Subject: Robot to sound tiles on tall facades

We inspect tiled facades on blocks of 20 m and more. Today our people hang in a gondola and tap every tile, listening for loose ones. We want a robot that climbs the wall and does the tapping, with the operator on the ground. We expect to need twelve a year.

The walls are ceramic tile on concrete, in a 100 × 50 mm module laid lengthways. Ordinary joints are up to 10 mm wide; movement joints up to 25 mm wide run up the wall. The robot must climb at 4.5 m/min or more, steer round windows, and sound a lane at least 400 mm wide on each pass, with at least three taps a second. The operator needs pictures of the wall on both sides and the distance to whatever lies above.

Two people set it on the wall from a balcony, so keep it under 35 kg and within 1,000 × 800 mm on the wall. Our other test heads weigh up to 6 kg and bolt on with four M6 screws on a 100 × 36 mm pattern; please provide that face.

Power comes from a 100 V site socket, 1,300 W at most, through a cable from the ground. Allow 100 N for its hanging weight. Every robot also hangs on a safety rope, and the attachment must take 1,800 N in a fall. One stop button on the robot and one on the ground must halt all travel without the robot letting go of the wall.

It works outdoors and may be caught in a shower. This is a specialist machine and may be priced as one. Staying on the wall matters more to us than a low price.

**Design reasoning**

**What pulls on the robot**

At the limits of the brief, 35 kg gives 343 N and the cable adds 100 N, so 443 N acts down the wall. A fall puts 1,800 N on the rope's attachment.

**1. Holding on across joints**

Suction cups must fit on one tile. A 40 mm cup at 60 kPa holds 75 N, or 45 N along the wall at friction 0.6. Holding 1.5 times 443 N takes 15 cups, each steered clear of the joints. One large chamber at low vacuum doesn't care where the joints lie.

- Between the axles and side walls the chamber is 436 × 290 mm. At 10 kPa it pulls 1,264 N.
- The end rollers take about 30 N each, which leaves 1,144 N on the tracks. At friction 0.6 that holds 686 N, 1.5 times the load. The robot slips below friction 0.39.
- Tipping: even with all the mass at deck height, 343 N × 0.236 m + 100 N × 0.358 m = 117 N m. The suction resists with 1,264 N × 0.218 m = 276 N m. The tracks' upper ends unload sooner, above 1,144 N × 0.436 m / 6 = 83 N m (115 N m with the wider chamber), so the mass's true height has to be worked out for the seal there.

**2. A seal that rolls**

A fixed skirt round 1,452 mm of edge, pressed at only 0.2 N/mm, drags with 174 N and scrapes every joint. So the seal moves with the robot: two foam tracks close the sides and four foam rollers close the ends.

- A track advances 288 mm per pulley turn, a roller 553 mm. They share an axle but turn on separate bearings, and the wall drives the rollers.
- The rollers stand 6 mm proud of the tracks, so the wall presses a 66 mm flat on each.
- The tracks press 1 mm onto PET liners on the chassis, four times the belt's side play.
- A foam shoe with an acetal sole closes the slit between each roller pair.

**3. A thick track round a small pulley**

The belt's cords run at 45.8 mm radius and the foam face at 88 mm. Bonded on a round mandrel (cords at 184.6 mm), the face shortens by 42.2/226.8 = 19% on the straight runs. Round a pulley it would stretch by up to 56% if the foam did not thin. A solid skin would be forced through the same changes, so the face is bare closed-cell CR sponge that stretches 300%. The firm layer is outside and the soft one inside.

Acetal wheels and a slide bed pass the suction load into the lower run.

**4. Climbing and turning**

Each track has a 90 W motor, a 53:1 gearhead and a 12:36 chain stage, 159:1 in all. At 3,000 rpm that gives 18.9 rpm × 288 mm = 5.4 m/min. The drive is 228 mm long and the axles are full of rollers and pulleys, so it lies across the robot inside the track loop and the chain carries the power to the upper pulley.

- Climbing: 443/2 N × 0.0458 m = 10.1 N m a side, against 20 rated and 40 peak.
- Turning on the spot: scrub adds 0.6 × 572 N × 0.436 m / 4 = 37 N m a track. Over 420 mm between tracks that is 178 N, or 8.2 N m a side: 18.3 N m in all, before friction in the seals and slide bed, for which the peak torque leaves room.
- Brake: 0.3 N m × 159 = 48 N m at the pulley.

**5. Sounding one course at a time**

A swinging arm covering 400 mm at ±45° has a 283 mm radius, so its tip moves 83 mm along the wall and crosses courses 50 mm high. A straight cross rail stays on one course. With a 500 mm rail the head travels 454 mm.

- Scan: a 1 kg head reaching 450 mm/s in 0.1 s needs 4.5 N; the belt drive gives 15 N.
- Lift: the rail moves from −10 to +30 mm, so the ball clears the wall while the robot climbs. With 30 N hanging on the rail at its lowest, the guide blocks carry 2.75 × 30 = 83 N. At friction 0.2 that is 17 N, against 60 N.
- Tapper: a two-lobed cam at 120 rpm gives four taps a second. The spring's 2 N at the ball is 8.3 N at the cam, or about 0.04 N m with friction, against 0.15.
- A skid behind the ball bridges joints that run up the wall.

**6. Rope and cable**

The rope's M10 eye passes through a 12.7 mm aluminium bar across the tail, which also has the four M6 threads for test heads. Taken as a beam between the side walls with no help from the deck, it sees 126 N m on 780 mm³ at the eye's hole: 162 MPa, against a yield of about 275. The power cable's plug is clamped to the tool plate, so its weight bypasses the electronics box.

**7. Stopping without falling**

Both stop buttons cut the motor relays and the supply that holds the brakes open. The blower has its own 100 V regulator, which goes to full power without a signal, so the vacuum stays.

**Making twelve a year**

- Chassis, box, baffle, camera brackets: laser-cut 5052, folded where needed. Holes and slots cost little, and each sheet keeps one thickness.
- Pulleys, hubs, axle collars and caps: turned. Pulleys start as toothed bar.
- Bumpers, guide blocks, slide beds: milled acetal.
- Mast, camera bar, cross rail: sawn slotted profile, so positions can be adjusted.
- Track foam: strips of sheet with finger splices. Roller foam is moulded.
- Bought: motors, blower, belts, chains, bearings, ball guide, sensors, power supply, connectors, fasteners.

**Cables**

- Sockets and air grilles are in the box wall that faces the ground.
- At the box's sockets, circuits are told apart by coding or pole count, so plugs can't be swapped, except those of the two track drives, which share one type and must be marked.
- The head's cable runs in an energy chain; the blower's mains cable keeps its jacket to the coupler inside the housing.

**Assembly and service**

1. Fit out the open chassis: seals, valve, blower posts, filter.
2. Add bulkheads, tail bar, axle plate, bumpers and mast.
3. Slide on axles, rollers, pulleys and tracks; then pods, drives and chains.
4. Clamp the blower under its baffle, then fit shell and lid.
5. Build the box, with hood leads long enough to lay the hood beside it.
6. Bolt on the tool plate and scanner.

The filter is changed from the open side of the chamber. Tracks are wear parts.

**Check against the brief**

- Size: met. 905 mm long, about 665 mm over the camera screws. The wider chamber that steering needs makes that 775 mm, or 787 mm over the loop of the gauge's cable, against 800. The camera brackets are held by flat screws, because clamp levers stand 21 mm further out on each side and would then make it 817 mm.
- Mass under 35 kg: met on paper only as drawn. The sum by assemblies is 29.5 kg, and the wider chamber adds roughly 2 to 3 kg, which must first be worked out. To be weighed.
- Climbing speed: not yet shown. The 5.4 m/min leave out friction in the seals and slide bed, which may take 2.4 N m a side under the 6 A limit below, or 6.6 N m with the scanner at rest. It has to be measured.
- Lane and taps: met, 454 mm against 400 and four a second against three. The control board keeps the sweep to 350 mm/s, which is 88 mm from tap to tap, so that every 100 mm tile gets one.
- Steering: missed on paper. Scrubbing uses the same grip that holds the weight: one track needs 222 + 178 = 400 N and grips with 0.6 × 572 = 343 N. The chamber must be 110 mm wider, under a stiffer deck: at 400 mm and 10 kPa, less 41 N for each longer roller, a track carries 790 N, needs 222 + 195 = 417 N and grips with 474 N, enough down to friction 0.48. The deck's section, and new places for all that stands on it, have still to be worked out. Turning and the seal at the track's ends are to be tested.
- Pictures: met, by a camera on each side.
- Distance above: missed for shallow ledges. The range finder looks up the wall 425 mm off it, so it sees balconies and eaves but passes over sills. A second one must look up close to the wall, at a height to be tested.
- Test heads: met only in part. The four M6 on 100 × 36 mm are free once the scanner is off, and 6 kg is within the 35 kg load case: without the scanner's 3 kg or so that is 29.5 − 3 + 6 = 32.5 kg. The wider chamber would make it 34.5 to 35.5 kg, so it must add less than 2.5 kg. But the rope's eye stands inside that pattern, so a head with a closed base needs an opening or spacers. The scanner's plate also clamps the power cable's plug, so a test head must bring its own clamp. To cure both, the clamp must move to the chassis, and the eye to 140 mm from the middle, beside the scanner's plate, where the wider chamber makes room. There the bar sees 1,800 N × 58 mm × 338 mm / 396 mm = 89 N m, less than now, but the robot hangs askew, so the cable's slack must be checked anew.
- Rope, 1,800 N: shown by the sum above only for a pull straight off the tail. A sideways pull, before the robot has swung nose down, also bends the eye: that is to be worked out, then tested.
- Cable, 100 N: met. The tool plate is weakest beside its windows: 100 N × 91 mm on 188 mm³ is 48 MPa, against 275. On the chassis the clamp stands 122 mm above the deck; a bracket of the present ear's section, 38 × 6.35 mm, has 255 mm³ and sees 48 MPa too.
- Power: met only at nominal ratings, by a limit in the control board. With the blower at full power, free motors would bring it to 1,100 W + 24 V × 8.2 A = 1,297 W at rated load, and to 1,438 W with every motor at its peak (14.1 A), before the supply's own losses. So the control board holds the 24 V draw to 6 A by slowing the motors, never the blower. With a supply that is 85% efficient that is 1,100 W + 24 V × 6 A / 0.85 = 1,269 W. The blower's tolerance must fit into the rest: its draw is to be measured, and the regulator must cap any excess. Climbing takes half the tracks' rated 5.8 A, so 8.2 − 2.9 = 5.3 A in all, and keeps its speed if friction fits into the other 0.7 A. Turns take longer; whether the vacuum holds is to be tested.
- Stops: missed until there is a ground unit. The robot's button is fitted; the ground button has its two wires in the cable, but the ground unit that holds it is still to be designed. Both buttons are then to be tested.
- Showers and joints: not shown. Every holding sum takes 10 kPa; the leak along 25 mm joints, and along the nine or so 10 mm joints under each track, has to be worked out against the blower's flow, then tested, as has grip on wet tile.

Without mains power the vacuum goes, and only the rope holds the robot. So each robot is to come with a battery-backed supply, which stands on the ground between socket and cable, takes over at once and lasts until the robot has driven down. At full speed that is 20 m / 5.4 m/min = 3.7 minutes; I count twice as long, for slowed motors and the way round windows. At 1,300 W those 7.4 minutes take 160 Wh. The supply gives 1,500 W and 500 Wh, enough for 60 m; taller blocks need a larger one. It charges only while the robot is switched off, and passes the mains straight through while the robot runs, so that the socket's 1,300 W are kept: one that always converts would lose about a tenth and draw 1,269 W / 0.9 = 1,410 W. What it and the ground unit use themselves must, together with the blower's tolerance, stay within the 31 W left over. The take-over is to be tested, and the ground unit's residual-current breaker must work on battery too.

Weak spots still open:

- The life of the bare foam on tile is unknown; a wear test must set when tracks are changed.
- The skid is only 3 mm thick along the wall, so it can't bridge horizontal joints. To keep the taps off them, the robot climbs one course, 50 mm, from sweep to sweep, and the operator trims its height by a line across the camera pictures. If that is too coarse, the skid must grow longer than the 10 mm joint.

The model that follows doesn't yet have the wider chamber with its stiffer deck, the second range finder, or the new places of cable clamp and rope eye. Release waits for all of them, for the ground unit with its stop button and the battery-backed supply, which aren't in the model either, and for the sums and tests named above.

design.py (build123d, millimetres) builds the pieces and their assembly, and ends with product, the parts list, where each made piece names the folder of its shop programs. Its other words: bodies: what moves as one, the first standing still; joins: how the copies of a body hold; joints: a tree, each at 0 in the pose drawn; stops: copies that meet at the end of a range; couples: gears, screws, belts and cables; followers: pushed along until they touch; rolls: how it runs on the floor; springs: their two ends; cables: drawn only; order: each copy with the way it comes from, and how far; show: about six seconds of the product at work; stands: false if it is held, hung or bolted down; mounted: what a wall, door or bench holds; along: threaded on before the wire is fixed; yearly: how many are made in a year; spec: the ratings, loads, sizes and flows of such a product; drives: what moves each axis; tools: tool points with their payload. Part 1 of 5:

FILE: design.py
"""Wall-climbing facade inspection robot: a rolling-seal vacuum crawler with a tile-sounding scanner.

Sizes are in the robot's own frame: X up the wall from midway between the axles, Y across, Z off the wall.
WALL hangs that frame upright, with the wall as the plane x = 0.
"""

from functools import cache
from math import acos, asin, atan2, cos, degrees, hypot, pi, radians, sin, sqrt, tan

from build123d import *


# ---------------------------------------------------------------- shop standards
PITCH = {3: 0.5, 4: 0.7, 5: 0.8, 6: 1, 8: 1.25, 10: 1.5}
TAP_DRILL = {3: 2.5, 4: 3.3, 5: 4.2, 6: 5, 8: 6.8, 10: 8.5}
CLEAR = {3: 3.4, 4: 4.5, 5: 5.5, 6: 6.6, 8: 9, 10: 11}
CLINCH = {3: (4.2, 6.3, 1.5), 4: (5.4, 7.9, 2), 5: (6.4, 8.7, 2)}  # shank, body, height
SINK = 2.24  # ISO 10642 head, in diameters
LEAD = 0.5  # lead-in chamfer
SIDES, ENDS = (-1, 1), (1, -1)  # right and left; upper and lower

# ---------------------------------------------------------------- tracks and drums
AXLE_X, AXLE_Z = 218, 88
TRACK_IN, TRACK_OUT = 145, 275
SKIN, LAYER = 1, 20  # a roller's skin and a track's cushion. A track is as thick all round; in use its foam is 5 thinner round a pulley
SPLICE_L, SPLICE_PITCH, SPLICE_TIP = 100, 26, 2  # the fingers that close each layer of a track
ROLLER_R = AXLE_Z + 6  # drawn free: the rollers stand proud of the tracks, and the wall presses a flat 66 long on each
CELL_WALL, CELL_FLOOR, CELL_DRAFT, ROLLER_CELLS = 6, 6, 0.5, 9  # cells that soften the foam
CUSHION_W, CUSHIONS = 24, 3
BELT_PITCH, BELT_W, BELT_BACK, BELT_TOOTH, BELT_TOOTH_H = 8, 128, 1.85, 5.2, 3.4  # HTD 1160-8M, its back ground for bonding
LINER_T, BELT_PLAY = 1, 0.25  # the foam is pressed onto the liner by four times the belt's play
BELT_IN = TRACK_IN + LINER_T + BELT_PLAY
PULLEY_TEETH, PULLEY_D, GROOVE_DEPTH, GROOVE_R, GROOVE_FLANK, GROOVE_TIP = 36, 90.3, 3.6, 2.65, 7, 1  # ISO 13050 H8M
PULLEY_L, PULLEY_WEB, DRUM_BORE = 127, 8, 80
BOLT_R, BOLTS = 30, 6
PULLEY_OUT = BELT_IN + BELT_W + BELT_PLAY
PULLEY_IN = PULLEY_OUT - PULLEY_L
MAIN_BEARING, WHEEL_BEARING = (25, 37, 7), (12, 21, 5)  # 6805-2RS and 6801-2RS, with contact seals on both sides
SEAT = 5  # the bearing stands 2 proud and centres the disc
MAIN_SEAT, WHEEL_SEAT = MAIN_BEARING[1] - 0.02, WHEEL_BEARING[1] - 0.08  # tight in aluminium and in acetal
ROLLER_END, ROLLER_L = 2, 144  # drawn free: the foam is squeezed 1.2 by the axle plate, and 1 by nose seal and liner
SKIN_BACK = 1  # a roller's skin is set back from both ends by that squeeze
ROLLER_IN, ROLLER_OUT, TUBE_D = 3.7, 144.3, 82  # the hubs clear axle plate and liner
HUB_RIM, HUB_WEB, HUB_FLANGE, HUB_D, SHOULDER_D = 7, 2, 1, DRUM_BORE - 0.1, 33
TUBE_L, HUB_FLOOR = ROLLER_OUT - ROLLER_IN - 2 * HUB_FLANGE, HUB_RIM - HUB_WEB
OUTER_BEARING_Y = PULLEY_OUT - SEAT
AXLE_D, AXLE_BORE, AXLE_HALF, SLEEVE_D, SLEEVE_BORE = 24.98, 22, 286, 28.5, 25.1
AXLE_PLUG_L, AXLE_PLUG_HEAD = 20, 2
COLLAR_D, COLLAR_T, END_FLOAT = 40, 2, 0.2
DISC_D, DISC_T, DISC_HUB_D = 94, 8, 44
CHAIN_PITCH, CHAIN_ROLLER, CHAIN_INSIDE, CHAIN_PLATE, CHAIN_LINKS = 9.525, 6.35, 5.72, 8.2, 70  # ISO 06B
BIG_TEETH, SMALL_TEETH, TOOTH_W, CHAIN_Y = 36, 12, 5.3, 286
DISH_D, DISH_FLOOR, EYE_D = 80, 6, 12

# ---------------------------------------------------------------- chassis
CHASSIS_T, CHASSIS_R = 2.28, 3
DECK_Z, NOSE_X, TAIL_X, HEM_Z, HEM_X = 236, 248, -362, 20, 147
ROOF_Z, WALL_IN = DECK_Z - CHASSIS_T, TRACK_IN - CHASSIS_T
ARCH_R, LINER_RS, LINER_TOP, LINER_WINDOW = ROLLER_R + 0.5, (44, 90), 186, (108, 42)
BULKHEAD_T, BULKHEAD_H, BULKHEAD_FACE, BULKHEAD_WEB, BULKHEAD_RIM = 7.94, 48, 216.5, 2, 16
TAIL_BAR_T, TAIL_BAR_H = 12.7, 54
BAR_XS = (BULKHEAD_FACE - BULKHEAD_T / 2, BULKHEAD_T / 2 - BULKHEAD_FACE, TAIL_X + TAIL_BAR_T / 2)
BAR_TOP_YS, BAR_END_ZS, BAR_THREAD = (-120, -40, 40, 120), (201, 220), 11
SAFETY_AT, SAFETY_STUD = (19, 218), 26  # on the tail bar, where the rope leaves with the tether
RELIEF_AT, RELIEF_D, RELIEF_BORE = (100, 108), 32, 25
WIPER_T, WIPER_H, WIPER_YS, WIPER_Z, WIPER_PRESS, WIPER_SET = 3, 22, (30, 115), 195, 0.4, 1.5
WIPER_EDGE = AXLE_Z + ROLLER_R - WIPER_PRESS
AXLE_PLATE_T, AXLE_PLATE_XS, ADJUST, YOKE_H, YOKE_NOSE = 6.35, (135, 175), 4, 33, 27
KEEL, KEEL_XS, NOSE_R, HOOK = 52, (-90, 26), 50, (8, 10)  # the axle plate ends 36 off the wall
SEAL_LAND_R, NOSE_TOP = 56, 24  # a whole land of the axle plate shuts the hubs off from the chamber; above its nose they lie open to the air
SPINE_H = 12  # the axle plate runs on under the drives' plugs from one axle to the other
SHOE_T, SHOE_XS = 6, (-40, 26)
SOLE_R, SOLE_T, SOLE_TIP, SOLE_FOOT, SOLE_SCREW_XS = 76, 2, 56, 3, (-84, -72)
TIE_X, TIE_DZ, TIE_AF, TIE_THREAD = 100, 22, 10, 18
TIE_L = WALL_IN - AXLE_PLATE_T / 2
BUMPER_X, BUMPER_Z, BUMPER_T, BUMPER_SCREW, BUMPER_FLOOR = (125, 243), 194, 15, (145, 212), 9
BUMPER_POCKETS, BUMPER_SKIN = (((153, 204), (209, 232)), ((221, 239), (198, 232))), 4  # along X and Z, in its back
GUARD_T, GUARD_W, GUARD_XS = 1.52, 19, (165, 190)
CHAFE_X, CHAFE_Z, CHAFE_T = (-250, -145), (196, 230), 1.52
DECK_GLAND, TAP_AT = (-150, 108), (88, -125)
CLIP_W, CLIP_T, CLIP_REACH = 10, 1.6, 10  # cushioned P-clips
FEED_CLIP, FEED_CLIP_TILT = (-304, 218), 32  # on the right wall, for the blower's cable
WINDOW_X, WINDOW = -266, (76, 190)  # under the box

# ---------------------------------------------------------------- side pods and drives
MOTOR_X = 2  # 70 links of chain to the upper axle
SIDE_PLATE_Y, SIDE_PLATE_T, SIDE_PLATE_L, SIDE_PLATE_H = 270, 4.76, 216, 78
POD_L = SIDE_PLATE_Y - SIDE_PLATE_T - TRACK_IN
POD_D, POD_BORE, POD_JOURNAL, JOURNAL_D = 14, 7, 10, WHEEL_BEARING[0] + 0.01
WHEEL_D, WHEEL_BORE, WHEEL_GAP, WHEEL_TREAD, WHEEL_WAIST = 39.7, 18, 5, 14, 24
BED_L, BED_Z, BED_H, BED_RAMP, BED_RIB, BED_RIB_XS, BED_SCREW_Z = 152, 46.3, 14, 1.5, 9, (-42, 42), 55
LIP_L, LIP_W, LIP_H = 136, 4, 4.5
MOTOR_PLATE, MOTOR_PLATE_T, MOTOR_PLATE_SCREWS = (78, 74), 6, (30, 28)
LUG_T, LUG_W, STRUT_Y = 12, 18, 302
STRUT_D, STRUT_L, STRUT_SPIGOT, STRUT_BORE, STRUT_DEPTH = 14, 97, 12, 10.2, 42
ROD_END_W, ROD_END_L, ROD_END_THREAD, JACK_L = 14, 43, 15, 85  # SI 10, ISO 12240-4
GEARHEAD_D, GEARHEAD_L, GEARHEAD_PILOT, GEARHEAD_PCD, SHAFT_D, SHAFT_L = 52, 85, 28, 45, 12, 32
MOTOR_D, MOTOR_L, BRAKE_D, BRAKE_L, ENCODER_D, ENCODER_L = 50, 95, 45, 30, 38, 18
KEY_W, KEY_L, KEY_Z = 4, 16, 22  # DIN 6885
MOTOR_SEAL_D, MOTOR_SEAL_BORE, MOTOR_SEAL_T = 68, 48, 2

# ---------------------------------------------------------------- blower
BLOWER_X, HOUSING_D, HOUSING_T, HOUSING_TOP = -23, 250, 0.91, 455
LID_T, LID_LIP, LID_EDGE, LID_RECESS = 6, 3, 2, 220
VENT_RS, VENT_W, VENT_ARC = (48, 60), 5, 66
POST_R, POST_ANGLES, POST_AF, POST_THREAD = 117.5, (0, 120, 240), 10, 12
LID_DRAW = 0.4  # the posts end short, so that the lid's screws clamp the shell
INLET_D, FAN_D, FAN_H, FRAME_D, BLOWER_H = 50, 145, 86.5, 95, 181  # two-stage bypass blower
GASKET_T, GASKET_SQUEEZE, BAFFLE_T, BAFFLE_D, BAFFLE_HOLE = 8, 4, 2.28, 247, FRAME_D + 0.6
BLOWER_Z = DECK_Z + GASKET_T - GASKET_SQUEEZE
BAFFLE_Z = BLOWER_Z + FAN_H
MUFFLE_Z, MUFFLE_T, MUFFLE_BORE = 404, 10, FRAME_D - 3
SHELL_EARTH, PROBE_AT, FEED_AT = (170, 385), (-22, 385), (-134, 345)  # angle and height; the mains cable's gland faces the ground
PROBE_D, PROBE_HEAD, PROBE_STEM = 12, 22, 50
DECK_GLAND_SIZE, FEED_GLAND_SIZE = dict(d=12, af=15, length=22, bore=6.5), dict(d=16, af=19, length=25, bore=7)
COUPLER_ANGLE, COUPLER_R, COUPLER_SIZE, COUPLER_PITCH = 170, 88, (40, 22, 18), 12  # the blower's keyed plug, on the baffle
EXHAUST_ANGLES, EXHAUST_W, EXHAUST_ROWS = range(98, 155, 7), 7, ((44, 56), (128, 44))  # height and length; they face away from the rain
STRAP_W, LID_WASHER = 18, (15, 5.3, 1.2)
SCREEN_D, SCREEN_T, SCREEN_R, SCREEN_HOLE, SCREEN_PITCH, SCREEN_RINGS = 176, 1.21, 82, 7, 9, 7
PLENUM_H, PLENUM_FREE, PLENUM_BORE, FILTER_GAP, CAGE_RIB, CAGE_SPOKES = 15, 20, 140, 8, 5, 6
FILTER_D, FILTER_T = 2 * SCREEN_R - 9, 10
SCREEN_Z = ROOF_Z - PLENUM_H - SCREEN_T
TRAY_ANGLE, TRAY_W, TRAY_T, TRAY_Z, TRAY_SCREW_ZS, TRAY_PILOT = -48, 42, 1.5, (255, 445), (263, 437), 2.2
INLINE_ATS, INLINE_D, INLINE_L = ((380, 0), (345, -13), (305, 13)), 12, 28  # height and lane of each connector
TIE_SLOTS = (130, TRAY_W - 7)  # pitch of the cable ties' slots, along and across
ARM_AT, ARM_ANGLE, ARM_L, ARM_W, ARM_T, ARM_PITCH = (-105, -118), -45, 138, 20, 6.35, 16
ARM_CLIP, ARM_CLIP_TURN = 42, -35  # the clip of the gauge's cable, along the arm
GAUGE_D, GAUGE_H = 50, 50

# ---------------------------------------------------------------- box
BOX_X, BOX_Z, BOX_L, BOX_W, BOX_H, BOX_T, BOX_R = -240.5, 251, 145, 274, 149, 1.21, 1.6
BOX_LIP, MOUNT_D, MOUNTS = 17, 15, [(x, y) for x in (-55.5, 55.5) for y in (-118, 118)]
HOOD_SCREWS = ((-35, 10), (52, 10), (-62.5, 125))
SOCKET_JOBS = ("right", "blower", "scan", "lift", "head", "mast", "left")
SOCKET_YS, SOCKET_Z, SOCKET_D = (-118, -72, -46, -20, 6, 32, 118), 118, 16
CODES = dict(drive=180, blower=155, scan=130, lift=105, head=80, mast=55)  # each circuit has a coding of its own, drawn as the angle between two keys
TETHER_AT, TETHER_D = (72, 107), 24
TETHER_LOOP_X, TETHER_LOOP_R, TETHER_LOOP_ANGLE = -510, 42, -26  # the turn of slack between the plug and the tape on the safety rope
REGULATOR_AT, REGULATOR_HOLES = (0, 97), (68, 36)
REGULATOR_PLUG = (56, 14, 16)
SUPPLY_X, SUPPLY_SIZE, SUPPLY_YS = 52, (31, 220, 62), (-80, 80)
ROOF_SEAL_T, ROOF_SEAL_W, ROOF_SEAL_PRESS = 3, 12, 1
BOX_FAN_AT, BOX_FAN, BOX_FAN_PITCH, OUTLET_AT = (-96, 62), (50, 50, 15), 40, (62, 50)  # in the wall that faces the ground
GRILLE_R, GRILLE_SLOT, GRILLE_PITCH, GRILLE_SLOTS = 23, 3, 5, 9
NETWORK_AT, NETWORK_SIZE, NETWORK_PITCH, NETWORK_PORTS = (-20, 68), (24, 84, 48), 60, (-32, -8, 12)
EARTH_Y, EARTH_ZS, HOOD_EARTH, DECK_EARTH, STUD_D = 108, (78, 54, 30), (-28, 48), (-338, 108), 4
STOP_AT, STOP_D = (10, 80), 22
BOARD_T, BOARD_Z, BOARD_INSET = 1.6, 8, 5
CONTROL_BOARD, CONTROL_AT = (100, 126), (-15, 0)
CONTROL_PORTS = dict(supply=(42, -41), stop=(44, 34), ground_stop=(44, 44), fan=(-24, -57), right_power=(28, -55), left_power=(28, 55), right_link=(0, -57), left_link=(0, 57),
                     scan=(-16, -43), lift=(-16, -22), head=(-16, -1), mast=(-16, 20), network=(-16, 39), regulator=(28, 45))
DRIVE_BOARD, DRIVE_ATS = (84, 56), ((-7, -96), (-7, 96))
DRIVE_PORTS = dict(power=(33, 0), link=(12, 0), motor=(-34, 8), encoder=(-34, -11), address=(18, -19))

# ---------------------------------------------------------------- mast
SLOT_8 = dict(size=40, mouth=8.2, lip=2.5, inside=20, floor=6.5, web=2, core=6.8, void=6.2)  # 40 x 40 profile, slot 8
SLOT_6 = dict(size=20, mouth=6.2, lip=1.8, inside=11, floor=3.9, web=1.5, core=4.2, void=0)  # 20 x 20 profile, slot 6
MAST_X, MAST_Y, MAST_TOP = 197, 80, 492
MAST_PLATE, MAST_PLATE_T, MAST_PLATE_Z, MAST_SCREW_DZ = (200, 200), 1.21, 390, 80
SENSOR_SIZE, SENSOR_Z, SENSOR_SCREW = (75, 110, 80), 425, (25, 18)
BAR_HALF, BAR_Z = 325, 304
BAR_X = MAST_X + 30
ANGLE_W, ANGLE_T, ANGLE_L, ANGLE_PITCH, ANGLE_HOLE = 30, 3, 80, 50, 18
CAMERA_ARM, CAMERA_T, CAMERA_SIZE = 40, 2.28, (40, 34, 28)

# ---------------------------------------------------------------- scanner
TOOL_T, TOOL_HALF, TOOL_Z, TOOL_HOLES, TOOL_HOLES_Z = 6.35, 120, (178, 326), (100, 36), 206
TOOL_FACE = TAIL_X - TOOL_T
WAIST_D, EAR_W, EAR_PITCH, EAR_GAP, TETHER_CAP_H = 18, 38, 28, 1, 15  # the clamp on the tether's plug
ROD_X, ROD_Y, ROD_D, ROD_TOP, ROD_CHAMFER, ROD_THREAD = -402, 95, 13.9, 440, 1, 10
BLOCK_SIZE, BLOCK_ZS, BLOCK_BORE, BLOCK_PITCH, BLOCK_SINK = (50, 46, 38), (201, 305), 14, 30, 11
BLOCK_POCKET, LIFT_BACK_POCKET = (17, 28, 22), (38, 42, 15)  # in the faces that lie on the tool plate
LIFT_RANGE = (-10, 30)
RAIL_HALF, RAIL_Z = 250, 120
RAIL_TOP = RAIL_Z + SLOT_6["size"] / 2
FOOT_D, FOOT_FLOOR, RAIL_SINK_D = 20, 4, 9
FOOT_H = BLOCK_ZS[0] - BLOCK_SIZE[2] / 2 - LIFT_RANGE[1] - RAIL_TOP
STOP_COLLAR_Z = BLOCK_ZS[0] + BLOCK_SIZE[2] / 2 - LIFT_RANGE[0]
HOME_D, HOME_PITCH, HOME_L, HOME_GAP, HOME_NUT = 8, 1, 45, 1, (13, 4)  # inductive switches
LIFT_HOME = (ROD_Y, STOP_COLLAR_Z + LIFT_RANGE[1] + 7)  # it sees the stop collar at the top of the lift
LIFT_Y, LIFT_Z, LIFT_CASE, LIFT_SCREWS, LIFT_FACE, LIFT_POCKET, LIFT_PLATE_T = -30, 318, (62, 50), (50, 38), -408, 21, 3.04
MODULE, PINION_TEETH, PINION_W, PINION_HUB, BACKLASH = 1, 20, 10, (16, 8), 0.1
RACK_W, RACK_L, RACK_GAPS, RACK_WASHER = 10, 224, range(-14, 12), (15, 5.3, 1.2)
RACK_FOOT = RAIL_TOP + RACK_WASHER[2]
RACK_Y = LIFT_Y + MODULE * (PINION_TEETH / 2 - 1) + RACK_W / 2
LIFT_MOTOR = dict(d=42, length=68, pilot=22, pcd=35, holes=4, shaft=6, reach=22)
SCAN_MOTOR = dict(d=36, length=54, pilot=20, pcd=28, holes=4, shaft=6, reach=22)
TAP_MOTOR = dict(d=25, length=52, pilot=7, pcd=17, holes=2, shaft=4, reach=16)
SCAN_MOTOR_Y, IDLER_Y, END_PLATE_T, END_SCREW_YS, END_STOP_T = -297, 277.5, 3.04, (215, 240), 6
SCAN_TEETH, SCAN_PITCH, SCAN_PULLEY_D, SCAN_BELT_T, SCAN_BELT_W, SCAN_BELT_Z = 32, 3, 29.8, 1.3, 6, 141.5  # HTD 1245-3M
GUIDE_X = ROD_X - SLOT_6["size"] / 2
GUIDE_YS, RUNNER_L, RUNNER_H, RUNNER_HOLES = (-237.5, -162.5, -62.5, 62.5, 162.5, 237.5), 45.4, 13, 20  # MGN12H
HEAD_Y = -112
CARRIAGE_W, CARRIAGE_T, CARRIAGE_Z, FINGER_Z, CARRIAGE_SINK, CLAMP_Z, CLAMP_T = 46, 10, (104, 151), 136, 5, 148, 4.3
SCAN_RANGE = (CARRIAGE_W / 2 - RAIL_HALF - HEAD_Y, RAIL_HALF - RUNNER_L / 2 - HEAD_Y)
CARRIAGE_X, BELT_WAY = GUIDE_X - RUNNER_H, SCAN_BELT_W + 0.4
BELT_GRIP, CLAMP_TEETH, CLAMP_GROOVE = 1.1, 11, (2, 8.4, 1.2)  # width, length and depth of a tooth's groove
FINGER = ROD_X - SCAN_PULLEY_D / 2 - SCAN_BELT_T - CARRIAGE_X
HEAD_T, HEAD_SCREW_ZS, HEAD_FACE = 3.04, (120, 139), HEAD_Y + CARRIAGE_W / 2
SCAN_HOME_X = CARRIAGE_X - 6  # it sees the carriage at the motor's end
DRAG_D, DRAG_R, DRAG_Z, DRAG_END = 9, 28, 100.5, (10, 10, 16)  # energy chain and its end brackets
DRAG_ANCHOR, DRAG_LOOP = 24, 112  # along the rail
TROUGH_YS, TROUGH_H, TROUGH_T, TROUGH_R, TROUGH_SCREW_YS = (20, 248), 18, 1.21, 1.6, (60, 220)
DRAG_X = GUIDE_X + TROUGH_T + DRAG_END[0] / 2
TOW_X = DRAG_X + 2 * DRAG_R
TOW_ARM = ((-420, 54), (-343, 82), (-343, 107), (-356, 107), (-356, 88))  # it reaches under the rail to the energy chain
HEAD_OUTLINE = ((-424, 112), (-424, 150), (-510, 150), (-510, 126), (-494, 88), (-474, 88), (-474, 64), (-508, 60), (-508, 36), (-466, 21), (-420, 34), *TOW_ARM, (-420, 66), (-452, 66), (-452, 100))
BALL_D, TAP_L, TAP_ANGLE, PIVOT_X, PIVOT_D, PIVOT_HOLE = 16, 125, 11, -462, 6, 5.1
PIVOT_Z = BALL_D / 2 + TAP_L * sin(radians(TAP_ANGLE))
LEVER_W, LEVER_H, LEVER_NOSE, LEVER_TAIL, TAIL_TOP, STEM_D, STEM_THREAD = 12.4, 14, 46, 31, 5, 6, 12
SHOULDER_L, PIVOT_THREAD, PIVOT_WASHER = 16, 9.5, (12, 6.4, 1.6)  # ISO 7379 shoulder screw and nylon washers
LEVER_GAP = (SHOULDER_L - LEVER_W) / 2
BALL_THREAD, BALL_FLAT, LOCK_NUT_H, LEVER_SWING = 14, 7, 3, 11
SKID_W, SKID_SOLE, SKID_DROP, SKID_T = 48, 30, 7.5, 3  # 2 off the wall when the ball is on it
CAM_X, CAM_BASE, CAM_TIP, CAM_DROP, CAM_DWELL, CAM_W, CAM_HUB = -30, 8, 12, -115, 50, 6.5, (12, 5)
SPRING_X, SPRING_D, SPRING_WIRE, SPRING_L, SPRING_FREE, SPRING_CUP = 28, 6, 0.6, 14, 20, 3
SPRING_SEAT, SEAT_SCREWS, SPRING_POCKET = (24, 11, 14), 15, SPRING_D + 0.4
MIC_AT, MIC_ANGLE, MIC_D, MIC_L, MIC_STEM, HOLDER_SIZE, HOLDER_OFFSET = (-498, 140), 50, 16, 92, 6, (14, 26, 12), -12

# The ball is the lowest point; the wall is the plane x = 0.
HANG = BALL_D / 2 - PIVOT_X + TAP_L * cos(radians(TAP_ANGLE))
WALL = Pos(0, 0, HANG) * Rot(0, -90, 0)
BOTTOM = (Align.CENTER, Align.CENTER, Align.MIN)
TOP = (Align.CENTER, Align.CENTER, Align.MAX)
CUT = Mode.SUBTRACT


# ================================================================ features that many pieces share
def polar(r, angle):
    return r * cos(radians(angle)), r * sin(radians(angle))


def corners(dx, dy):
    return [(sx * dx / 2, sy * dy / 2) for sx in (-1, 1) for sy in (-1, 1)]


def facing(at, way, x=None):
    """A place whose z axis points along way."""
    return Plane(at, x_dir=x, z_dir=way).location


def revolved(*profile, mode=Mode.ADD):
    """A body of revolution about z through (diameter, z) points."""
    with BuildSketch(Plane.XZ) as half:
        Polygon(*[(d / 2, z) for d, z in profile], align=None)
    revolve(half.sketch, Axis.Z, mode=mode)


def disc(d, z0, z1, mode=Mode.ADD):
    with Locations((0, 0, min(z0, z1))):
        Cylinder(d / 2, abs(z1 - z0), align=BOTTOM, mode=mode)


def block(xs, ys, zs, mode=Mode.ADD):
    with Locations((min(xs), min(ys), min(zs))):
        Box(max(xs) - min(xs), max(ys) - min(ys), max(zs) - min(zs), align=Align.MIN, mode=mode)


def holes(points, d, mode=CUT):
    """Round holes in the open sketch."""
    with Locations(*points):
        Circle(d / 2, mode=mode)


def drill_point(d):
    return d / 2 / tan(radians(59))


def drill_depth(size, thread):
    return thread + 3 * PITCH[size]


@cache
def thread_room(size, depth):
    with BuildPart() as room:
        core, end = TAP_DRILL[size], drill_depth(size, depth)
        revolved((0, 0), (0, -end - drill_point(core)), (core, -end), (core, -depth), (size, -depth), (size, 0))
    return room.part


def tapped(places, size, depth):
    """Blind tapped holes that enter against each place's z axis."""
    room = thread_room(size, depth)
    with Locations(*places):
        add(room, mode=CUT)


def drilled(places, d, depth):
    with Locations(*places):
        Cylinder(d / 2, depth, align=TOP, mode=CUT)


def countersunk(places, size, depth):
    drilled(places, CLEAR[size], depth)
    with Locations(*places):
        Cone(CLEAR[size] / 2, SINK * size / 2, (SINK * size - CLEAR[size]) / 2, align=TOP, mode=CUT)


def flange(at, outward, up, width, height, t, r):
    """A square bend and its leg. at: the middle of the edge where the flat ends, on the bend's outer face."""
    with BuildSketch(Plane(at, x_dir=outward, z_dir=Vector(outward).cross(Vector(up)))) as profile:
        with Locations((0, r + t)):
            Circle(r + t)
            Circle(r, mode=CUT)
        Rectangle(r + t, r + t, align=Align.MIN, mode=Mode.INTERSECT)
        with Locations((r, r + t)):
            Rectangle(t, height - r - t, align=Align.MIN)
    extrude(profile.sketch, width / 2, both=True)


def slot_section(size, mouth, lip, inside, floor, web, core, void):
    """The section of a square T-slot profile."""
    edge, shift = size / 2, web / sqrt(2)
    half = [(mouth / 2, edge), (mouth / 2, edge - lip), (inside / 2, edge - lip), (inside / 2, inside / 2 + shift), (floor - shift, floor)]
    with BuildSketch() as section:
        RectangleRounded(size, size, 1.5)
        with PolarLocations(0, 4):
            Polygon(*half[::-1], *[(-x, y) for x, y in half], align=None, mode=CUT)
        Circle(core / 2, mode=CUT)
        if void:
            with GridLocations(size - void - 3.8, size - void - 3.8, 2, 2):
                RectangleRounded(void, void, 1, mode=CUT)
    return section.sketch


def pitch_radius(teeth):
    return CHAIN_PITCH / 2 / sin(pi / teeth)


def sprocket_section(teeth):
    """ISO 606 teeth: a seat for each roller, and flanks struck from the next one."""
    seat, r, step = CHAIN_ROLLER / 2 + 0.05, pitch_radius(teeth), 360 / teeth
    flank, tip = CHAIN_PITCH - seat, asin(3.3 / (CHAIN_PITCH - seat))
    with BuildSketch() as section:
        with BuildLine():
            for k in range(teeth):
                before, here, after = (Vector(polar(r, step * (k + i))) for i in (-1, 0, 1))
                along, out = (after - here).normalized(), (after + here).normalized()
                ThreePointArc(here + (before - here).normalized() * seat, here - here.normalized() * seat, here + along * seat)
                rise = [after - along * flank * cos(a) + out * flank * sin(a) for a in (0, tip / 2, tip)]
                fall = [here + along * flank * cos(a) + out * flank * sin(a) for a in (tip, tip / 2, 0)]
                ThreePointArc(*rise)
                Line(rise[-1], fall[0])
                ThreePointArc(*fall)
        make_face()
    return section.sketch


def hex_post(af, length, size, thread):
    with BuildPart() as post:
        with BuildSketch():
            RegularPolygon(af / 2, 6, major_radius=False)
        extrude(amount=length)
        tapped([Pos(0, 0, length), Rot(180, 0, 0)], size, thread)
    return post.part


def ring(d, bore, length):
    with BuildPart() as piece:
        disc(d, 0, length)
        disc(bore, 0, length, CUT)
    return piece.part


# ================================================================ chassis
TIES = [(end * TIE_X, AXLE_Z + dz) for dz in (-TIE_DZ, TIE_DZ) for end in ENDS]
BAR_TOP_HOLES = [(x, y) for x in BAR_XS for y in BAR_TOP_YS] + [(end * x, 0) for end in ENDS for x in AXLE_PLATE_XS]
POSTS = [(BLOWER_X + x, y) for x, y in (polar(POST_R, a) for a in POST_ANGLES)]
SCREEN_HOLES = [(BLOWER_X + x, y) for x, y in (polar(SCREEN_R, a) for a in POST_ANGLES)]
ARM_HOLES = [(ARM_AT[0] + x, ARM_AT[1] + y) for x, y in (polar(s, ARM_ANGLE) for s in (0, ARM_PITCH))]
DECK_MOUNTS = [(BOX_X + x, y) for x, y in MOUNTS]
DECK_GLANDS = [(DECK_GLAND[0], side * DECK_GLAND[1]) for side in SIDES]


@cache
def make_chassis():
    """The suction chamber: a deck and two walls that arch round the rollers, with room to tension them."""
    with BuildPart() as chassis:
        flat = WALL_IN - CHASSIS_R
        block((TAIL_X, NOSE_X), (-flat, flat), (ROOF_Z, DECK_Z))
        for side in SIDES:
            flange(((TAIL_X + NOSE_X) / 2, side * flat, DECK_Z), (0, side, 0), (0, 0, -1), NOSE_X - TAIL_X, DECK_Z - HEM_Z, CHASSIS_T, CHASSIS_R)
        with BuildSketch(Plane.XZ):
            for end in ENDS:
                holes([(end * (AXLE_X - ADJUST), AXLE_Z)], 2 * ARCH_R, Mode.ADD)
                with Locations((end * (2 * AXLE_X - ADJUST), AXLE_Z)):
                    Rectangle(2 * AXLE_X, 2 * ARCH_R)
                with Locations((end * AXLE_X, HEM_Z)):
                    Rectangle(2 * (AXLE_X - HEM_X), 20)
            holes([(MOTOR_X, AXLE_Z)], MOTOR_D + 2, Mode.ADD)
            holes(TIES, CLEAR[6], Mode.ADD)
            holes([(x, BED_SCREW_Z) for x in BED_RIB_XS], CLEAR[4], Mode.ADD)
            holes([(x, z) for x in BAR_XS for z in BAR_END_ZS], CLEAR[4], Mode.ADD)
            holes([BUMPER_SCREW], CLINCH[4][0], Mode.ADD)
        extrude(amount=TRACK_IN, both=True, mode=CUT)
        drilled([facing((FEED_CLIP[0], -TRACK_IN, FEED_CLIP[1]), (0, -1, 0))], CLINCH[4][0], CHASSIS_T)
        with BuildSketch(Plane.XY.offset(ROOF_Z)):
            holes([(BLOWER_X, 0)], INLET_D, Mode.ADD)
            holes(BAR_TOP_HOLES + DECK_MOUNTS, CLEAR[4], Mode.ADD)
            holes(POSTS, CLEAR[5], Mode.ADD)
            holes(SCREEN_HOLES + ARM_HOLES, CLINCH[4][0], Mode.ADD)
            holes([TAP_AT], CLINCH[5][0], Mode.ADD)
            holes([(MAST_X, side * MAST_Y) for side in SIDES], CLEAR[8], Mode.ADD)
            holes(DECK_GLANDS, 12.3, Mode.ADD)
            holes([RELIEF_AT], RELIEF_D + 0.3, Mode.ADD)
            holes([DECK_EARTH], STUD_D, Mode.ADD)
            with Locations((WINDOW_X, 0)):
                RectangleRounded(*WINDOW, 15)
        extrude(amount=CHASSIS_T, mode=CUT)
    return chassis.part


def cross_bar_section(height):
    """The chassis' inside section, from the deck down; y = 0 is the deck's underside."""
    with BuildSketch() as section:
        Rectangle(2 * WALL_IN, height, align=(Align.CENTER, Align.MAX))
        fillet(section.vertices().group_by(Axis.Y)[-1], CHASSIS_R + 0.5)
    return section.sketch


def cross_bar_threads(t):
    tapped([facing((y, 0, t / 2), (0, 1, 0)) for y in BAR_TOP_YS], 4, BAR_THREAD)
    tapped([facing((side * WALL_IN, z - ROOF_Z, t / 2), (side, 0, 0)) for side in SIDES for z in BAR_END_ZS], 4, BAR_THREAD)


@cache
def make_bulkhead():
    """Closes the chamber above a pair of rollers"""
    with BuildPart() as bulkhead:
        extrude(cross_bar_section(BULKHEAD_H), BULKHEAD_T)
        with BuildSketch() as pockets:
            with Locations((0, -BULKHEAD_H / 2)):
                Rectangle(250, BULKHEAD_H - 2 * BULKHEAD_RIM)
                Rectangle(46, BULKHEAD_H - 6)
                with GridLocations(154, 0, 2, 1):
                    Rectangle(62, BULKHEAD_H - 6)
            fillet(pockets.vertices(), 6)
        extrude(amount=BULKHEAD_T - BULKHEAD_WEB, mode=CUT)
        cross_bar_threads(BULKHEAD_T)
        drilled([(side * y, WIPER_Z - ROOF_Z, BULKHEAD_T) for side in SIDES for y in WIPER_YS], 4, BULKHEAD_T)
    return bulkhead.part


@cache
def make_tail_bar():
    """The tool face, with four M6 threads; it takes the safety rope into deck and walls"""
    with BuildPart() as bar:
        extrude(cross_bar_section(TAIL_BAR_H), TAIL_BAR_T)
        with BuildSketch():
            with Locations((0, TOOL_HOLES_Z - ROOF_Z)):
                holes(corners(*TOOL_HOLES), 6, Mode.ADD)
                with Locations((0, -12)):
                    RectangleRounded(76, 14, 6)
                with Locations((0, -4)):
                    with GridLocations(186, 0, 2, 1):
                        RectangleRounded(62, 28, 10)
            holes([(SAFETY_AT[0], SAFETY_AT[1] - ROOF_Z)], CLEAR[10], Mode.ADD)
        extrude(amount=TAIL_BAR_T, mode=CUT)
        cross_bar_threads(TAIL_BAR_T)
    return bar.part


WIPER_IN, WIPER_OUT = AXLE_PLATE_T / 2 + 0.2, WALL_IN - 0.2


@cache
def make_wiper():
    """A blade that is set down onto a roller in its slots"""
    with BuildPart() as wiper:
        with BuildSketch():
            Rectangle(WIPER_OUT - WIPER_IN, WIPER_H, align=Align.MIN)
            with Locations(*[(y - WIPER_IN, WIPER_Z - WIPER_EDGE) for y in WIPER_YS]):
                SlotCenterToCenter(2 * WIPER_SET, CLEAR[4], rotation=90, mode=CUT)
        extrude(amount=WIPER_T / 2, both=True)
    return wiper.part


@cache
def make_arch_seal():
    """A slick liner: the track's side and the belt's edge slide on it, and it runs on between track and roller; the origin is on the axle"""
    (bore, rim), (reach, half), hem = LINER_RS, LINER_WINDOW, HEM_Z - AXLE_Z
    with BuildPart() as seal:
        with BuildSketch():
            Circle(rim)
            with Locations((-AXLE_X, hem)):
                Rectangle(AXLE_X, LINER_TOP - HEM_Z, align=Align.MIN)
                Rectangle(2 * AXLE_X, rim, align=(Align.MIN, Align.MAX), mode=CUT)
            Circle(bore, mode=CUT)
            with Locations((-AXLE_X, 0)):
                RectangleRounded(2 * reach, 2 * half, 5, mode=CUT)
        extrude(amount=LINER_T / 2, both=True)
    return seal.part


def yoke_outline(travel=0, play=0):
    with BuildSketch() as outline:
        with Locations(((YOKE_NOSE - YOKE_H / 2) / 2, 0)):
            RectangleRounded(YOKE_NOSE + YOKE_H / 2 + 2 * travel, YOKE_H + 2 * play, 6)
    return outline.sketch


@cache
def make_axle_yoke():
    """A screw from the axle plate's nose draws it out, and holds the middle of the axle against the belts"""
    with BuildPart() as yoke:
        extrude(yoke_outline(), AXLE_PLATE_T / 2, both=True)
        disc(SLEEVE_BORE, -AXLE_PLATE_T, AXLE_PLATE_T, CUT)
        drilled([facing((YOKE_NOSE, 0, 0), (1, 0, 0))], 3, YOKE_NOSE)
    return yoke.part


@cache
def make_axle_plate():
    """Each end stands between two rollers, guides their axle's yoke in a slot, and hooks over a bulkhead's sill; the spine holds the axles apart against belts and vacuum.
    The origin is on the upper axle"""
    roof, sill = ROOF_Z - AXLE_Z, ROOF_Z - BULKHEAD_H - AXLE_Z
    tie, back, front = TIE_X - AXLE_X, AXLE_PLATE_XS[0] - AXLE_X - 12, AXLE_PLATE_XS[1] - AXLE_X + 12
    (hook, rise), face, spine = HOOK, BULKHEAD_FACE - AXLE_X + 0.2, -TIE_DZ - 10
    with BuildPart() as plate:
        with BuildSketch():
            Polygon((NOSE_R, NOSE_TOP), (hook, NOSE_TOP), (hook, sill + rise), (face, sill + rise), (face, sill), (front, sill), (front, roof), (back, roof),
                    (tie - 11, TIE_DZ + 8), (tie - 11, spine + SPINE_H), (-AXLE_X, spine + SPINE_H), (-AXLE_X, spine), (tie - 11, spine),
                    *[(x, -KEEL) for x in KEEL_XS], (NOSE_R, -28), align=None)
            holes([(tie, dz) for dz in (-TIE_DZ, TIE_DZ)], CLEAR[6])
            add(yoke_outline(ADJUST, 0.1), mode=CUT)
            with BuildSketch(mode=CUT) as windows:
                Polygon((-108, -28), (-88, -40), (-30, -40), (-30, 12), (-108, 22), align=None)
                Polygon((-110, 33), (-12, 25), (-12, 86), (-43, 88), (-43, 128), (-88, 128), align=None)
                Circle(SEAL_LAND_R, mode=CUT)
                fillet(windows.vertices(), 6)
            fillet([vertices().sort_by_distance(corner)[0] for corner in ((hook, NOSE_TOP), (tie - 11, spine + SPINE_H))], 6)
        extrude(amount=AXLE_PLATE_T / 2, both=True)
        tapped([facing((x - AXLE_X, roof, 0), (0, 1, 0)) for x in AXLE_PLATE_XS], 4, BAR_THREAD)
        tapped([facing((x, -KEEL, 0), (0, -1, 0)) for x in SOLE_SCREW_XS], 3, 8)
        drilled([facing((NOSE_R, 0, 0), (1, 0, 0))], CLEAR[3], NOSE_R - YOKE_NOSE)
        mirror(about=Plane.YZ.offset(-AXLE_X))
    return plate.part


@cache
def make_nose_seal():
    """A foam shoe, drawn free, that shuts the slit between two rollers and presses the sole onto the wall"""
    with BuildPart() as shoe:
        with BuildSketch():
            holes([(0, SOLE_R - ROLLER_R)], 2 * (SOLE_R - SOLE_T), Mode.ADD)
            with Locations((SHOE_XS[0], -KEEL)):
                Rectangle(SHOE_XS[1] - SHOE_XS[0], AXLE_Z, align=(Align.MIN, Align.MAX), mode=Mode.INTERSECT)
        extrude(amount=SHOE_T / 2, both=True)
    return shoe.part


@cache
def make_nose_sole():
    """A springy ski under the foam shoe, drawn free and as proud as the rollers; it takes the rub of the wall, and rides over joints both ways"""
    heel = KEEL_XS[0]
    root = -sqrt((SOLE_R - SOLE_T) ** 2 - (SOLE_R - ROLLER_R + KEEL) ** 2)
    with BuildPart() as sole:
        with BuildSketch():
            with Locations((0, SOLE_R - ROLLER_R)):
                Circle(SOLE_R)
                Circle(SOLE_R - SOLE_T, mode=CUT)
            with Locations((heel, -KEEL)):
                Rectangle(SOLE_TIP - heel, AXLE_Z, align=(Align.MIN, Align.MAX), mode=Mode.INTERSECT)
                Rectangle(root - heel, SOLE_FOOT, align=(Align.MIN, Align.MAX))
        extrude(amount=SHOE_T / 2, both=True)
        drilled([facing((x, -KEEL, 0), (0, 1, 0)) for x in SOLE_SCREW_XS], CLEAR[3], SOLE_FOOT)
    return sole.part


@cache
def make_tie_bar():
    return hex_post(TIE_AF, TIE_L, 6, TIE_THREAD)


BUMPER_MID = (BUMPER_Z + DECK_Z) / 2
BUMPER_HOLES = [(BAR_XS[0], z) for z in BAR_END_ZS] + [BUMPER_SCREW]


def bumper(side):
    with BuildPart() as piece:
        with BuildSketch():
            with Locations((sum(BUMPER_X) / 2, 0)):
                RectangleRounded(BUMPER_X[1] - BUMPER_X[0], DECK_Z - BUMPER_Z, 2)
        extrude(amount=BUMPER_T)
        with BuildSketch():
            for (x0, x1), (z0, z1) in BUMPER_POCKETS:
                with Locations(((x0 + x1) / 2, side * (BUMPER_MID - (z0 + z1) / 2))):
                    RectangleRounded(x1 - x0, z1 - z0, 6)
        extrude(amount=BUMPER_T - BUMPER_SKIN, mode=CUT)
        with Locations(*[(x, side * (BUMPER_MID - z), BUMPER_T) for x, z in BUMPER_HOLES]):
            CounterBoreHole(CLEAR[4] / 2, 4, BUMPER_T - BUMPER_FLOOR)
        tapped([facing((x, side * (BUMPER_MID - BUMPER_Z), BUMPER_T / 2), (0, side, 0)) for x in GUARD_XS], 3, 9)
    return piece.part


@cache
def make_right_bumper():
    return bumper(-1)


@cache
def make_left_bumper():
    return bumper(1)


@cache
def make_guard_strip():
    """Keeps the top run of the track off the bumper."""
    with BuildPart() as strip:
        with BuildSketch():
            with Locations((sum(BUMPER_X) / 2 - 2, 0)):
                Rectangle(BUMPER_X[1] - BUMPER_X[0] + 8, GUARD_W, align=(Align.CENTER, Align.MIN))
            fillet(vertices(), 2)
            holes([(x, BUMPER_T / 2) for x in GUARD_XS], CLEAR[3])
        extrude(amount=GUARD_T / 2, both=True)
    return strip.part


@cache
def make_chafe_plate():
    """Takes the rub of the cable loops on the right wall."""
    with BuildPart() as plate:
        with BuildSketch():
            with Locations((sum(CHAFE_X) / 2, sum(CHAFE_Z) / 2)):
                RectangleRounded(CHAFE_X[1] - CHAFE_X[0], CHAFE_Z[1] - CHAFE_Z[0], 2)
            holes([(BAR_XS[1], z) for z in BAR_END_ZS], CLEAR[4])
        extrude(amount=CHAFE_T)
    return plate.part


# ================================================================ drums and tracks; z runs outward along the axle
@cache
def make_axle():
    with BuildPart() as axle:
        disc(AXLE_D, -AXLE_HALF, AXLE_HALF)
        chamfer(axle.edges().filter_by(GeomType.CIRCLE), LEAD)
        disc(AXLE_BORE, -AXLE_HALF, AXLE_HALF, CUT)
    return axle.part


@cache
def make_axle_plug():
    """Bonded into the axle's end; the end screw clamps cap and rod end on its head"""
    body, head = AXLE_BORE - 0.1, AXLE_D - 0.98
    with BuildPart() as plug:
        revolved((10, -AXLE_PLUG_L), (body - 2 * LEAD, -AXLE_PLUG_L), (body, LEAD - AXLE_PLUG_L), (body, 0), (head, 0), (head, AXLE_PLUG_HEAD), (10, AXLE_PLUG_HEAD))
    return plug.part


@cache
def make_axle_collar():
    """Keeps the yoke in the axle plate, and the roller's hub off it"""
    length = ROLLER_IN + HUB_FLOOR - AXLE_PLATE_T / 2
    with BuildPart() as collar:
        revolved((SLEEVE_BORE + 2 * LEAD, 0), (COLLAR_D, 0), (COLLAR_D, COLLAR_T), (SLEEVE_D, COLLAR_T), (SLEEVE_D, length), (SLEEVE_BORE, length), (SLEEVE_BORE, LEAD))
    return collar.part


@cache
def make_bearing_spacer():
    """Between roller and pulley, faced at assembly to leave the end float: no screw loads the bearings"""
    length = PULLEY_IN - HUB_FLANGE - ROLLER_OUT + 2 * HUB_FLOOR - END_FLOAT
    with BuildPart() as spacer:
        revolved((SLEEVE_BORE, 0), (SLEEVE_D, 0), (SLEEVE_D, length), (SLEEVE_BORE + 2 * LEAD, length), (SLEEVE_BORE, length - LEAD))
    return spacer.part


@cache
def make_axle_cap():
    """Seats on the axle's plug, and keeps pulley and roller on."""
    start = OUTER_BEARING_Y + MAIN_BEARING[2]
    length, socket = STRUT_Y - ROD_END_W / 2 - start, AXLE_HALF + AXLE_PLUG_HEAD - start
    with BuildPart() as cap:
        revolved((SLEEVE_BORE + 2 * LEAD, 0), (SLEEVE_D, 0), (SLEEVE_D, socket + 2), (ROD_END_W, length), (10.2, length), (10.2, socket), (SLEEVE_BORE, socket), (SLEEVE_BORE, LEAD))
    return cap.part


def pulley_section():
    """Solid toothed bar: round roots, flared flanks and rounded tips."""
    mouth = Vector(polar(GROOVE_DEPTH, GROOVE_FLANK))
    flank = Vector(polar(GROOVE_R, 90 + GROOVE_FLANK))
    with BuildSketch() as section:
        Circle(PULLEY_D / 2)
        with PolarLocations(PULLEY_D / 2 - GROOVE_DEPTH + GROOVE_R, PULLEY_TEETH):
            Circle(GROOVE_R, mode=CUT)
            Polygon(*[(p.X, way * p.Y) for way, p in ((1, flank), (-1, flank), (-1, flank + mouth), (1, flank + mouth))], align=None, mode=CUT)
        fillet([v for v in section.vertices() if abs(hypot(v.X, v.Y) - PULLEY_D / 2) < 0.001], GROOVE_TIP)
    return section.sketch


BOLT_HOLES = [polar(BOLT_R, 360 / BOLTS * k) for k in range(BOLTS)]

@cache
def make_pulley():
    """A cup: the web at its outer end holds one bearing, and a hub in its mouth the other."""
    web, floor = PULLEY_L - PULLEY_WEB, PULLEY_L - SEAT
    with BuildPart() as pulley:
        extrude(pulley_section(), PULLEY_L)
        revolved((0, 0), (DRUM_BORE + 2 * LEAD, 0), (DRUM_BORE, LEAD), (DRUM_BORE, web), (SHOULDER_D, web), (SHOULDER_D, floor), (MAIN_SEAT, floor),
                 (MAIN_SEAT, PULLEY_L - LEAD), (MAIN_SEAT + 2 * LEAD, PULLEY_L), (0, PULLEY_L), mode=CUT)
        drilled([(x, y, PULLEY_L) for x, y in BOLT_HOLES], 5, PULLEY_WEB)
    return pulley.part


@cache
def make_roller_hub():
    """Holds a bearing in each end of a roller, and in the mouth of a pulley"""
    seat, shoulder = MAIN_SEAT, HUB_FLOOR + MAIN_BEARING[2]
    with BuildPart() as hub:
        revolved((HUB_D - 3, 0), (TUBE_D, 0), (TUBE_D, HUB_FLANGE), (HUB_D, HUB_FLANGE), (HUB_D, HUB_RIM - LEAD), (HUB_D - 2 * LEAD, HUB_RIM), (seat + 5, HUB_RIM),
                 (seat + 5, shoulder + 1.5), (SHOULDER_D, shoulder + 1.5), (SHOULDER_D, shoulder), (seat, shoulder), (seat, HUB_FLOOR + LEAD),
                 (seat + 2 * LEAD, HUB_FLOOR), (HUB_D - 3, HUB_FLOOR))
    return hub.part


@cache
def make_roller_tube():
    return ring(TUBE_D, DRUM_BORE, TUBE_L)


def cells(circles, width):
    """Blind cells that open at z = 0: (x, y, diameter) of each"""
    depth = width - CELL_FLOOR
    for x, y, d in circles:
        with Locations((x, y)):
            Cone(d / 2, d / 2 - depth * tan(radians(CELL_DRAFT)), depth, align=BOTTOM, mode=CUT)


ROLLER_FOAM_R, BELT_R = ROLLER_R - SKIN, PULLEY_D / 2 + BELT_BACK
ROLLER_CELL_RING = [(*polar((ROLLER_FOAM_R + TUBE_D / 2) / 2, 360 / ROLLER_CELLS * k), ROLLER_FOAM_R - TUBE_D / 2 - 2 * CELL_WALL) for k in range(ROLLER_CELLS)]


@cache
def make_roller_foam():
    """Soft, 25 kPa at a quarter's squeeze, so that a roller presses on the wall with about 30 N; it is bonded to its tube from a stop at its shut end."""
    with BuildPart() as foam:
        disc(2 * ROLLER_FOAM_R, 0, ROLLER_L)
        disc(TUBE_D - 2, 0, ROLLER_L, CUT)
        cells(ROLLER_CELL_RING, ROLLER_L)
    return foam.part


@cache
def make_roller_skin():
    with BuildPart() as skin:
        disc(2 * ROLLER_R, SKIN_BACK, ROLLER_L - SKIN_BACK)
        disc(2 * ROLLER_FOAM_R, 0, ROLLER_L, CUT)
    return skin.part


# A track's layers are even strips, bonded without stretch on a round mandrel, so that it is the same at every point of its loop.
# Its face shortens on the runs and stretches round a pulley, so both layers are CR sponge that stretches 300%, with no solid skin on them and no butt seam:
# each is closed by a cold-vulcanised finger splice, 7 degrees off the way it runs and half a loop from the next layer's. The splices aren't drawn
TRACK_W, TREAD_T = TRACK_OUT - TRACK_IN, AXLE_Z - BELT_R - LAYER
CUSHION_YS = [TRACK_IN + k * (TRACK_W - CUSHION_W) / (CUSHIONS - 1) for k in range(CUSHIONS)]


def track_section(inside, thickness):
    with BuildSketch() as section:
        SlotCenterToCenter(2 * AXLE_X, 2 * (inside + thickness))
        SlotCenterToCenter(2 * AXLE_X, 2 * inside, mode=CUT)
    return section.sketch


@cache
def make_track_cushion():
    """The soft inner layer, 50 kPa at a quarter's squeeze, shears and thins round a pulley, and so eases the outer one.
    It is three strips, one under each tread of the support wheels; the shut channels between them soften it"""
    with BuildPart() as cushion:
        extrude(track_section(BELT_R, LAYER), CUSHION_W)
    return cushion.part


@cache
def make_track_foam():
    """The firm outer layer, 80 kPa at a quarter's squeeze; like the cushion it is of closed-cell foam. Its bare face grips and seals on the wall, and its side is the chamber's seal."""
    with BuildPart() as foam:
        extrude(track_section(BELT_R + LAYER, TREAD_T), TRACK_W)
    return foam.part


@cache
def make_idler_disc():
    """Flange of the lower pulley; it keeps the bearing in."""
    seat, proud = MAIN_BEARING[1] + 0.1, MAIN_BEARING[2] - SEAT
    with BuildPart() as flange_disc:
        revolved((seat + 2 * LEAD, 0), (DISC_D - 3, 0), (DISC_D, 1), (DISC_D, DISC_T - 1), (DISC_D - 2, DISC_T), (DISC_HUB_D, DISC_T), (DISC_HUB_D - 4, DISC_T - 2),
                 (SHOULDER_D, DISC_T - 2), (SHOULDER_D, proud), (seat, proud), (seat, LEAD))
        countersunk([(x, y, DISC_T) for x, y in BOLT_HOLES[::2]], 5, DISC_T)
    return flange_disc.part


WHEEL_FACE = CHAIN_Y + TOOTH_W / 2 - PULLEY_OUT


def chain_wheel_blank():
    seat, proud, rim, back = MAIN_BEARING[1] + 0.05, MAIN_BEARING[2] - SEAT, 2 * pitch_radius(BIG_TEETH) + 8, WHEEL_FACE - TOOTH_W
    with BuildPart() as blank:
        revolved((seat + 2 * LEAD, 0), (DISC_D - 3, 0), (DISC_D, 1), (DISC_D, back), (rim, back), (rim, WHEEL_FACE), (DISH_D + 8, WHEEL_FACE), (DISH_D, DISH_FLOOR),
                 (SHOULDER_D, DISH_FLOOR), (SHOULDER_D, proud), (seat, proud), (seat, LEAD))
    return blank.part


@cache
def make_chain_wheel():
    """Sprocket and flange of the upper pulley in one."""
    with BuildPart() as wheel:
        add(chain_wheel_blank())
        extrude(sprocket_section(BIG_TEETH), WHEEL_FACE, dir=(0, 0, 1), mode=Mode.INTERSECT)
        drilled([(x, y, DISH_FLOOR) for x, y in BOLT_HOLES], CLEAR[5], DISH_FLOOR)
        drilled([(*polar(BOLT_R, 360 / BOLTS * (k + 0.5)), DISH_FLOOR) for k in range(BOLTS)], EYE_D, DISH_FLOOR)
    return wheel.part


# ================================================================ side pods
@cache
def make_pod_spacer():
    """Holds the side plate off the wall; the lower two are the support wheels' axles"""
    journal = JOURNAL_D
    with BuildPart() as spacer:
        revolved((POD_BORE, 0), (journal - 2 * LEAD, 0), (journal, LEAD), (journal, POD_JOURNAL), (POD_D, POD_JOURNAL), (POD_D, POD_L - POD_JOURNAL),
                 (journal, POD_L - POD_JOURNAL), (journal, POD_L - LEAD), (journal - 2 * LEAD, POD_L), (POD_BORE, POD_L))
    return spacer.part


@cache
def make_wheel_spacer():
    """Keeps a wheel bearing on its shoulder"""
    return ring(POD_D, JOURNAL_D + 0.09, WHEEL_GAP - 0.2)


WHEEL_L = POD_L - 2 * WHEEL_GAP
WHEEL_WAISTS = ((WHEEL_TREAD, (WHEEL_L - WHEEL_TREAD) / 2), ((WHEEL_L + WHEEL_TREAD) / 2, WHEEL_L - WHEEL_TREAD))


@cache
def make_support_wheel():
    """Passes the suction load into the lower run by three treads"""
    seat, width = WHEEL_SEAT, WHEEL_BEARING[2]
    waists = [corner for z0, z1 in WHEEL_WAISTS for corner in ((WHEEL_D, z0), (WHEEL_WAIST, z0), (WHEEL_WAIST, z1), (WHEEL_D, z1))]
    with BuildPart() as wheel:
        revolved((seat + 2 * LEAD, 0), (WHEEL_D - 2, 0), (WHEEL_D, 1), *waists, (WHEEL_D, WHEEL_L - 1), (WHEEL_D - 2, WHEEL_L), (seat + 2 * LEAD, WHEEL_L), (seat, WHEEL_L - LEAD),
                 (seat, WHEEL_L - width), (WHEEL_BORE, WHEEL_L - width), (WHEEL_BORE, width), (seat, width), (seat, LEAD))
    return wheel.part


BED_FLOOR, LIP_Y = AXLE_Z - SIDE_PLATE_H / 2 - BED_Z, PULLEY_OUT - TRACK_IN


@cache
def make_slide_bed():
    """Backs the lower run between the wheels, and its lip holds the belt in to the seal; it stands on the wall and under the side plate"""
    with BuildPart() as bed:
        block((-BED_L / 2, BED_L / 2), (0, LIP_Y + LIP_W), (0, BED_FLOOR))
        chamfer(bed.edges().filter_by(Axis.Y).group_by(Axis.Z)[0], BED_RAMP)
        for x in BED_RIB_XS:
            block((x - BED_RIB / 2, x + BED_RIB / 2), (0, POD_L - 0.24), (0, BED_H))
        with BuildSketch():
            with Locations((0, LIP_Y + LIP_W / 2)):
                SlotOverall(LIP_L, LIP_W)
        extrude(amount=-LIP_H)
        tapped([facing((x, 0, BED_SCREW_Z - BED_Z), (0, -1, 0)) for x in BED_RIB_XS], 4, 15)
    return bed.part


PLATE_SCREWS = corners(2 * MOTOR_PLATE_SCREWS[0], 2 * MOTOR_PLATE_SCREWS[1])
GEARHEAD_HOLES = [polar(GEARHEAD_PCD / 2, 45 + 90 * k) for k in range(4)]


@cache
def make_side_plate():
    with BuildPart() as plate:
        with BuildSketch():
            RectangleRounded(SIDE_PLATE_L, SIDE_PLATE_H, 5)
            holes(corners(2 * TIE_X, 2 * TIE_DZ), CLEAR[6])
            holes([(MOTOR_X, 0)], GEARHEAD_D + 1)
            holes([(MOTOR_X + x, y) for x, y in PLATE_SCREWS], 4)
            with GridLocations(130, TIE_DZ, 2, 3):
                SlotOverall(42, 9, mode=CUT)
        extrude(amount=SIDE_PLATE_T)
    return plate.part


STRUT_H = STRUT_Y - SIDE_PLATE_Y


@cache
def make_motor_plate():
    """Carries the gearhead, and the two struts in its lugs."""
    half = MOTOR_PLATE[0] / 2
    with BuildPart() as plate:
        with BuildSketch():
            RectangleRounded(*MOTOR_PLATE, 3)
        extrude(amount=MOTOR_PLATE_T)
        with BuildSketch():
            with GridLocations(2 * half - LUG_T, 0, 2, 1):
                RectangleRounded(LUG_T, LUG_W, 1)
        extrude(amount=STRUT_H + LUG_W / 2)
        drilled([facing((half, 0, STRUT_H), (1, 0, 0))], STRUT_SPIGOT, 2 * half)
        drilled([(0, 0, MOTOR_PLATE_T)], GEARHEAD_PILOT, MOTOR_PLATE_T)
        countersunk([(x, y, MOTOR_PLATE_T) for x, y in GEARHEAD_HOLES], 5, MOTOR_PLATE_T)
        countersunk([(x, y, MOTOR_PLATE_T) for x, y in PLATE_SCREWS], 4, MOTOR_PLATE_T)
    return plate.part


@cache
def make_strut():
    """A jack: the nut on the rod end's stud bears on its mouth and pushes the axle out."""
    spigot, depth = STRUT_SPIGOT + 0.03, STRUT_L - STRUT_DEPTH
    with BuildPart() as strut:
        revolved((0, 1 - LUG_T), (spigot - 2 * LEAD, 1 - LUG_T), (spigot, 1 - LUG_T + LEAD), (spigot, 0), (STRUT_D, 0), (STRUT_D, STRUT_L - LEAD), (STRUT_D - 2 * LEAD, STRUT_L),
                 (STRUT_BORE, STRUT_L), (STRUT_BORE, depth), (0, depth - drill_point(STRUT_BORE)))
    return strut.part


@cache
def make_motor_seal():
    """Grips the motor where it passes the chamber's wall"""
    return ring(MOTOR_SEAL_D, MOTOR_SEAL_BORE, MOTOR_SEAL_T)
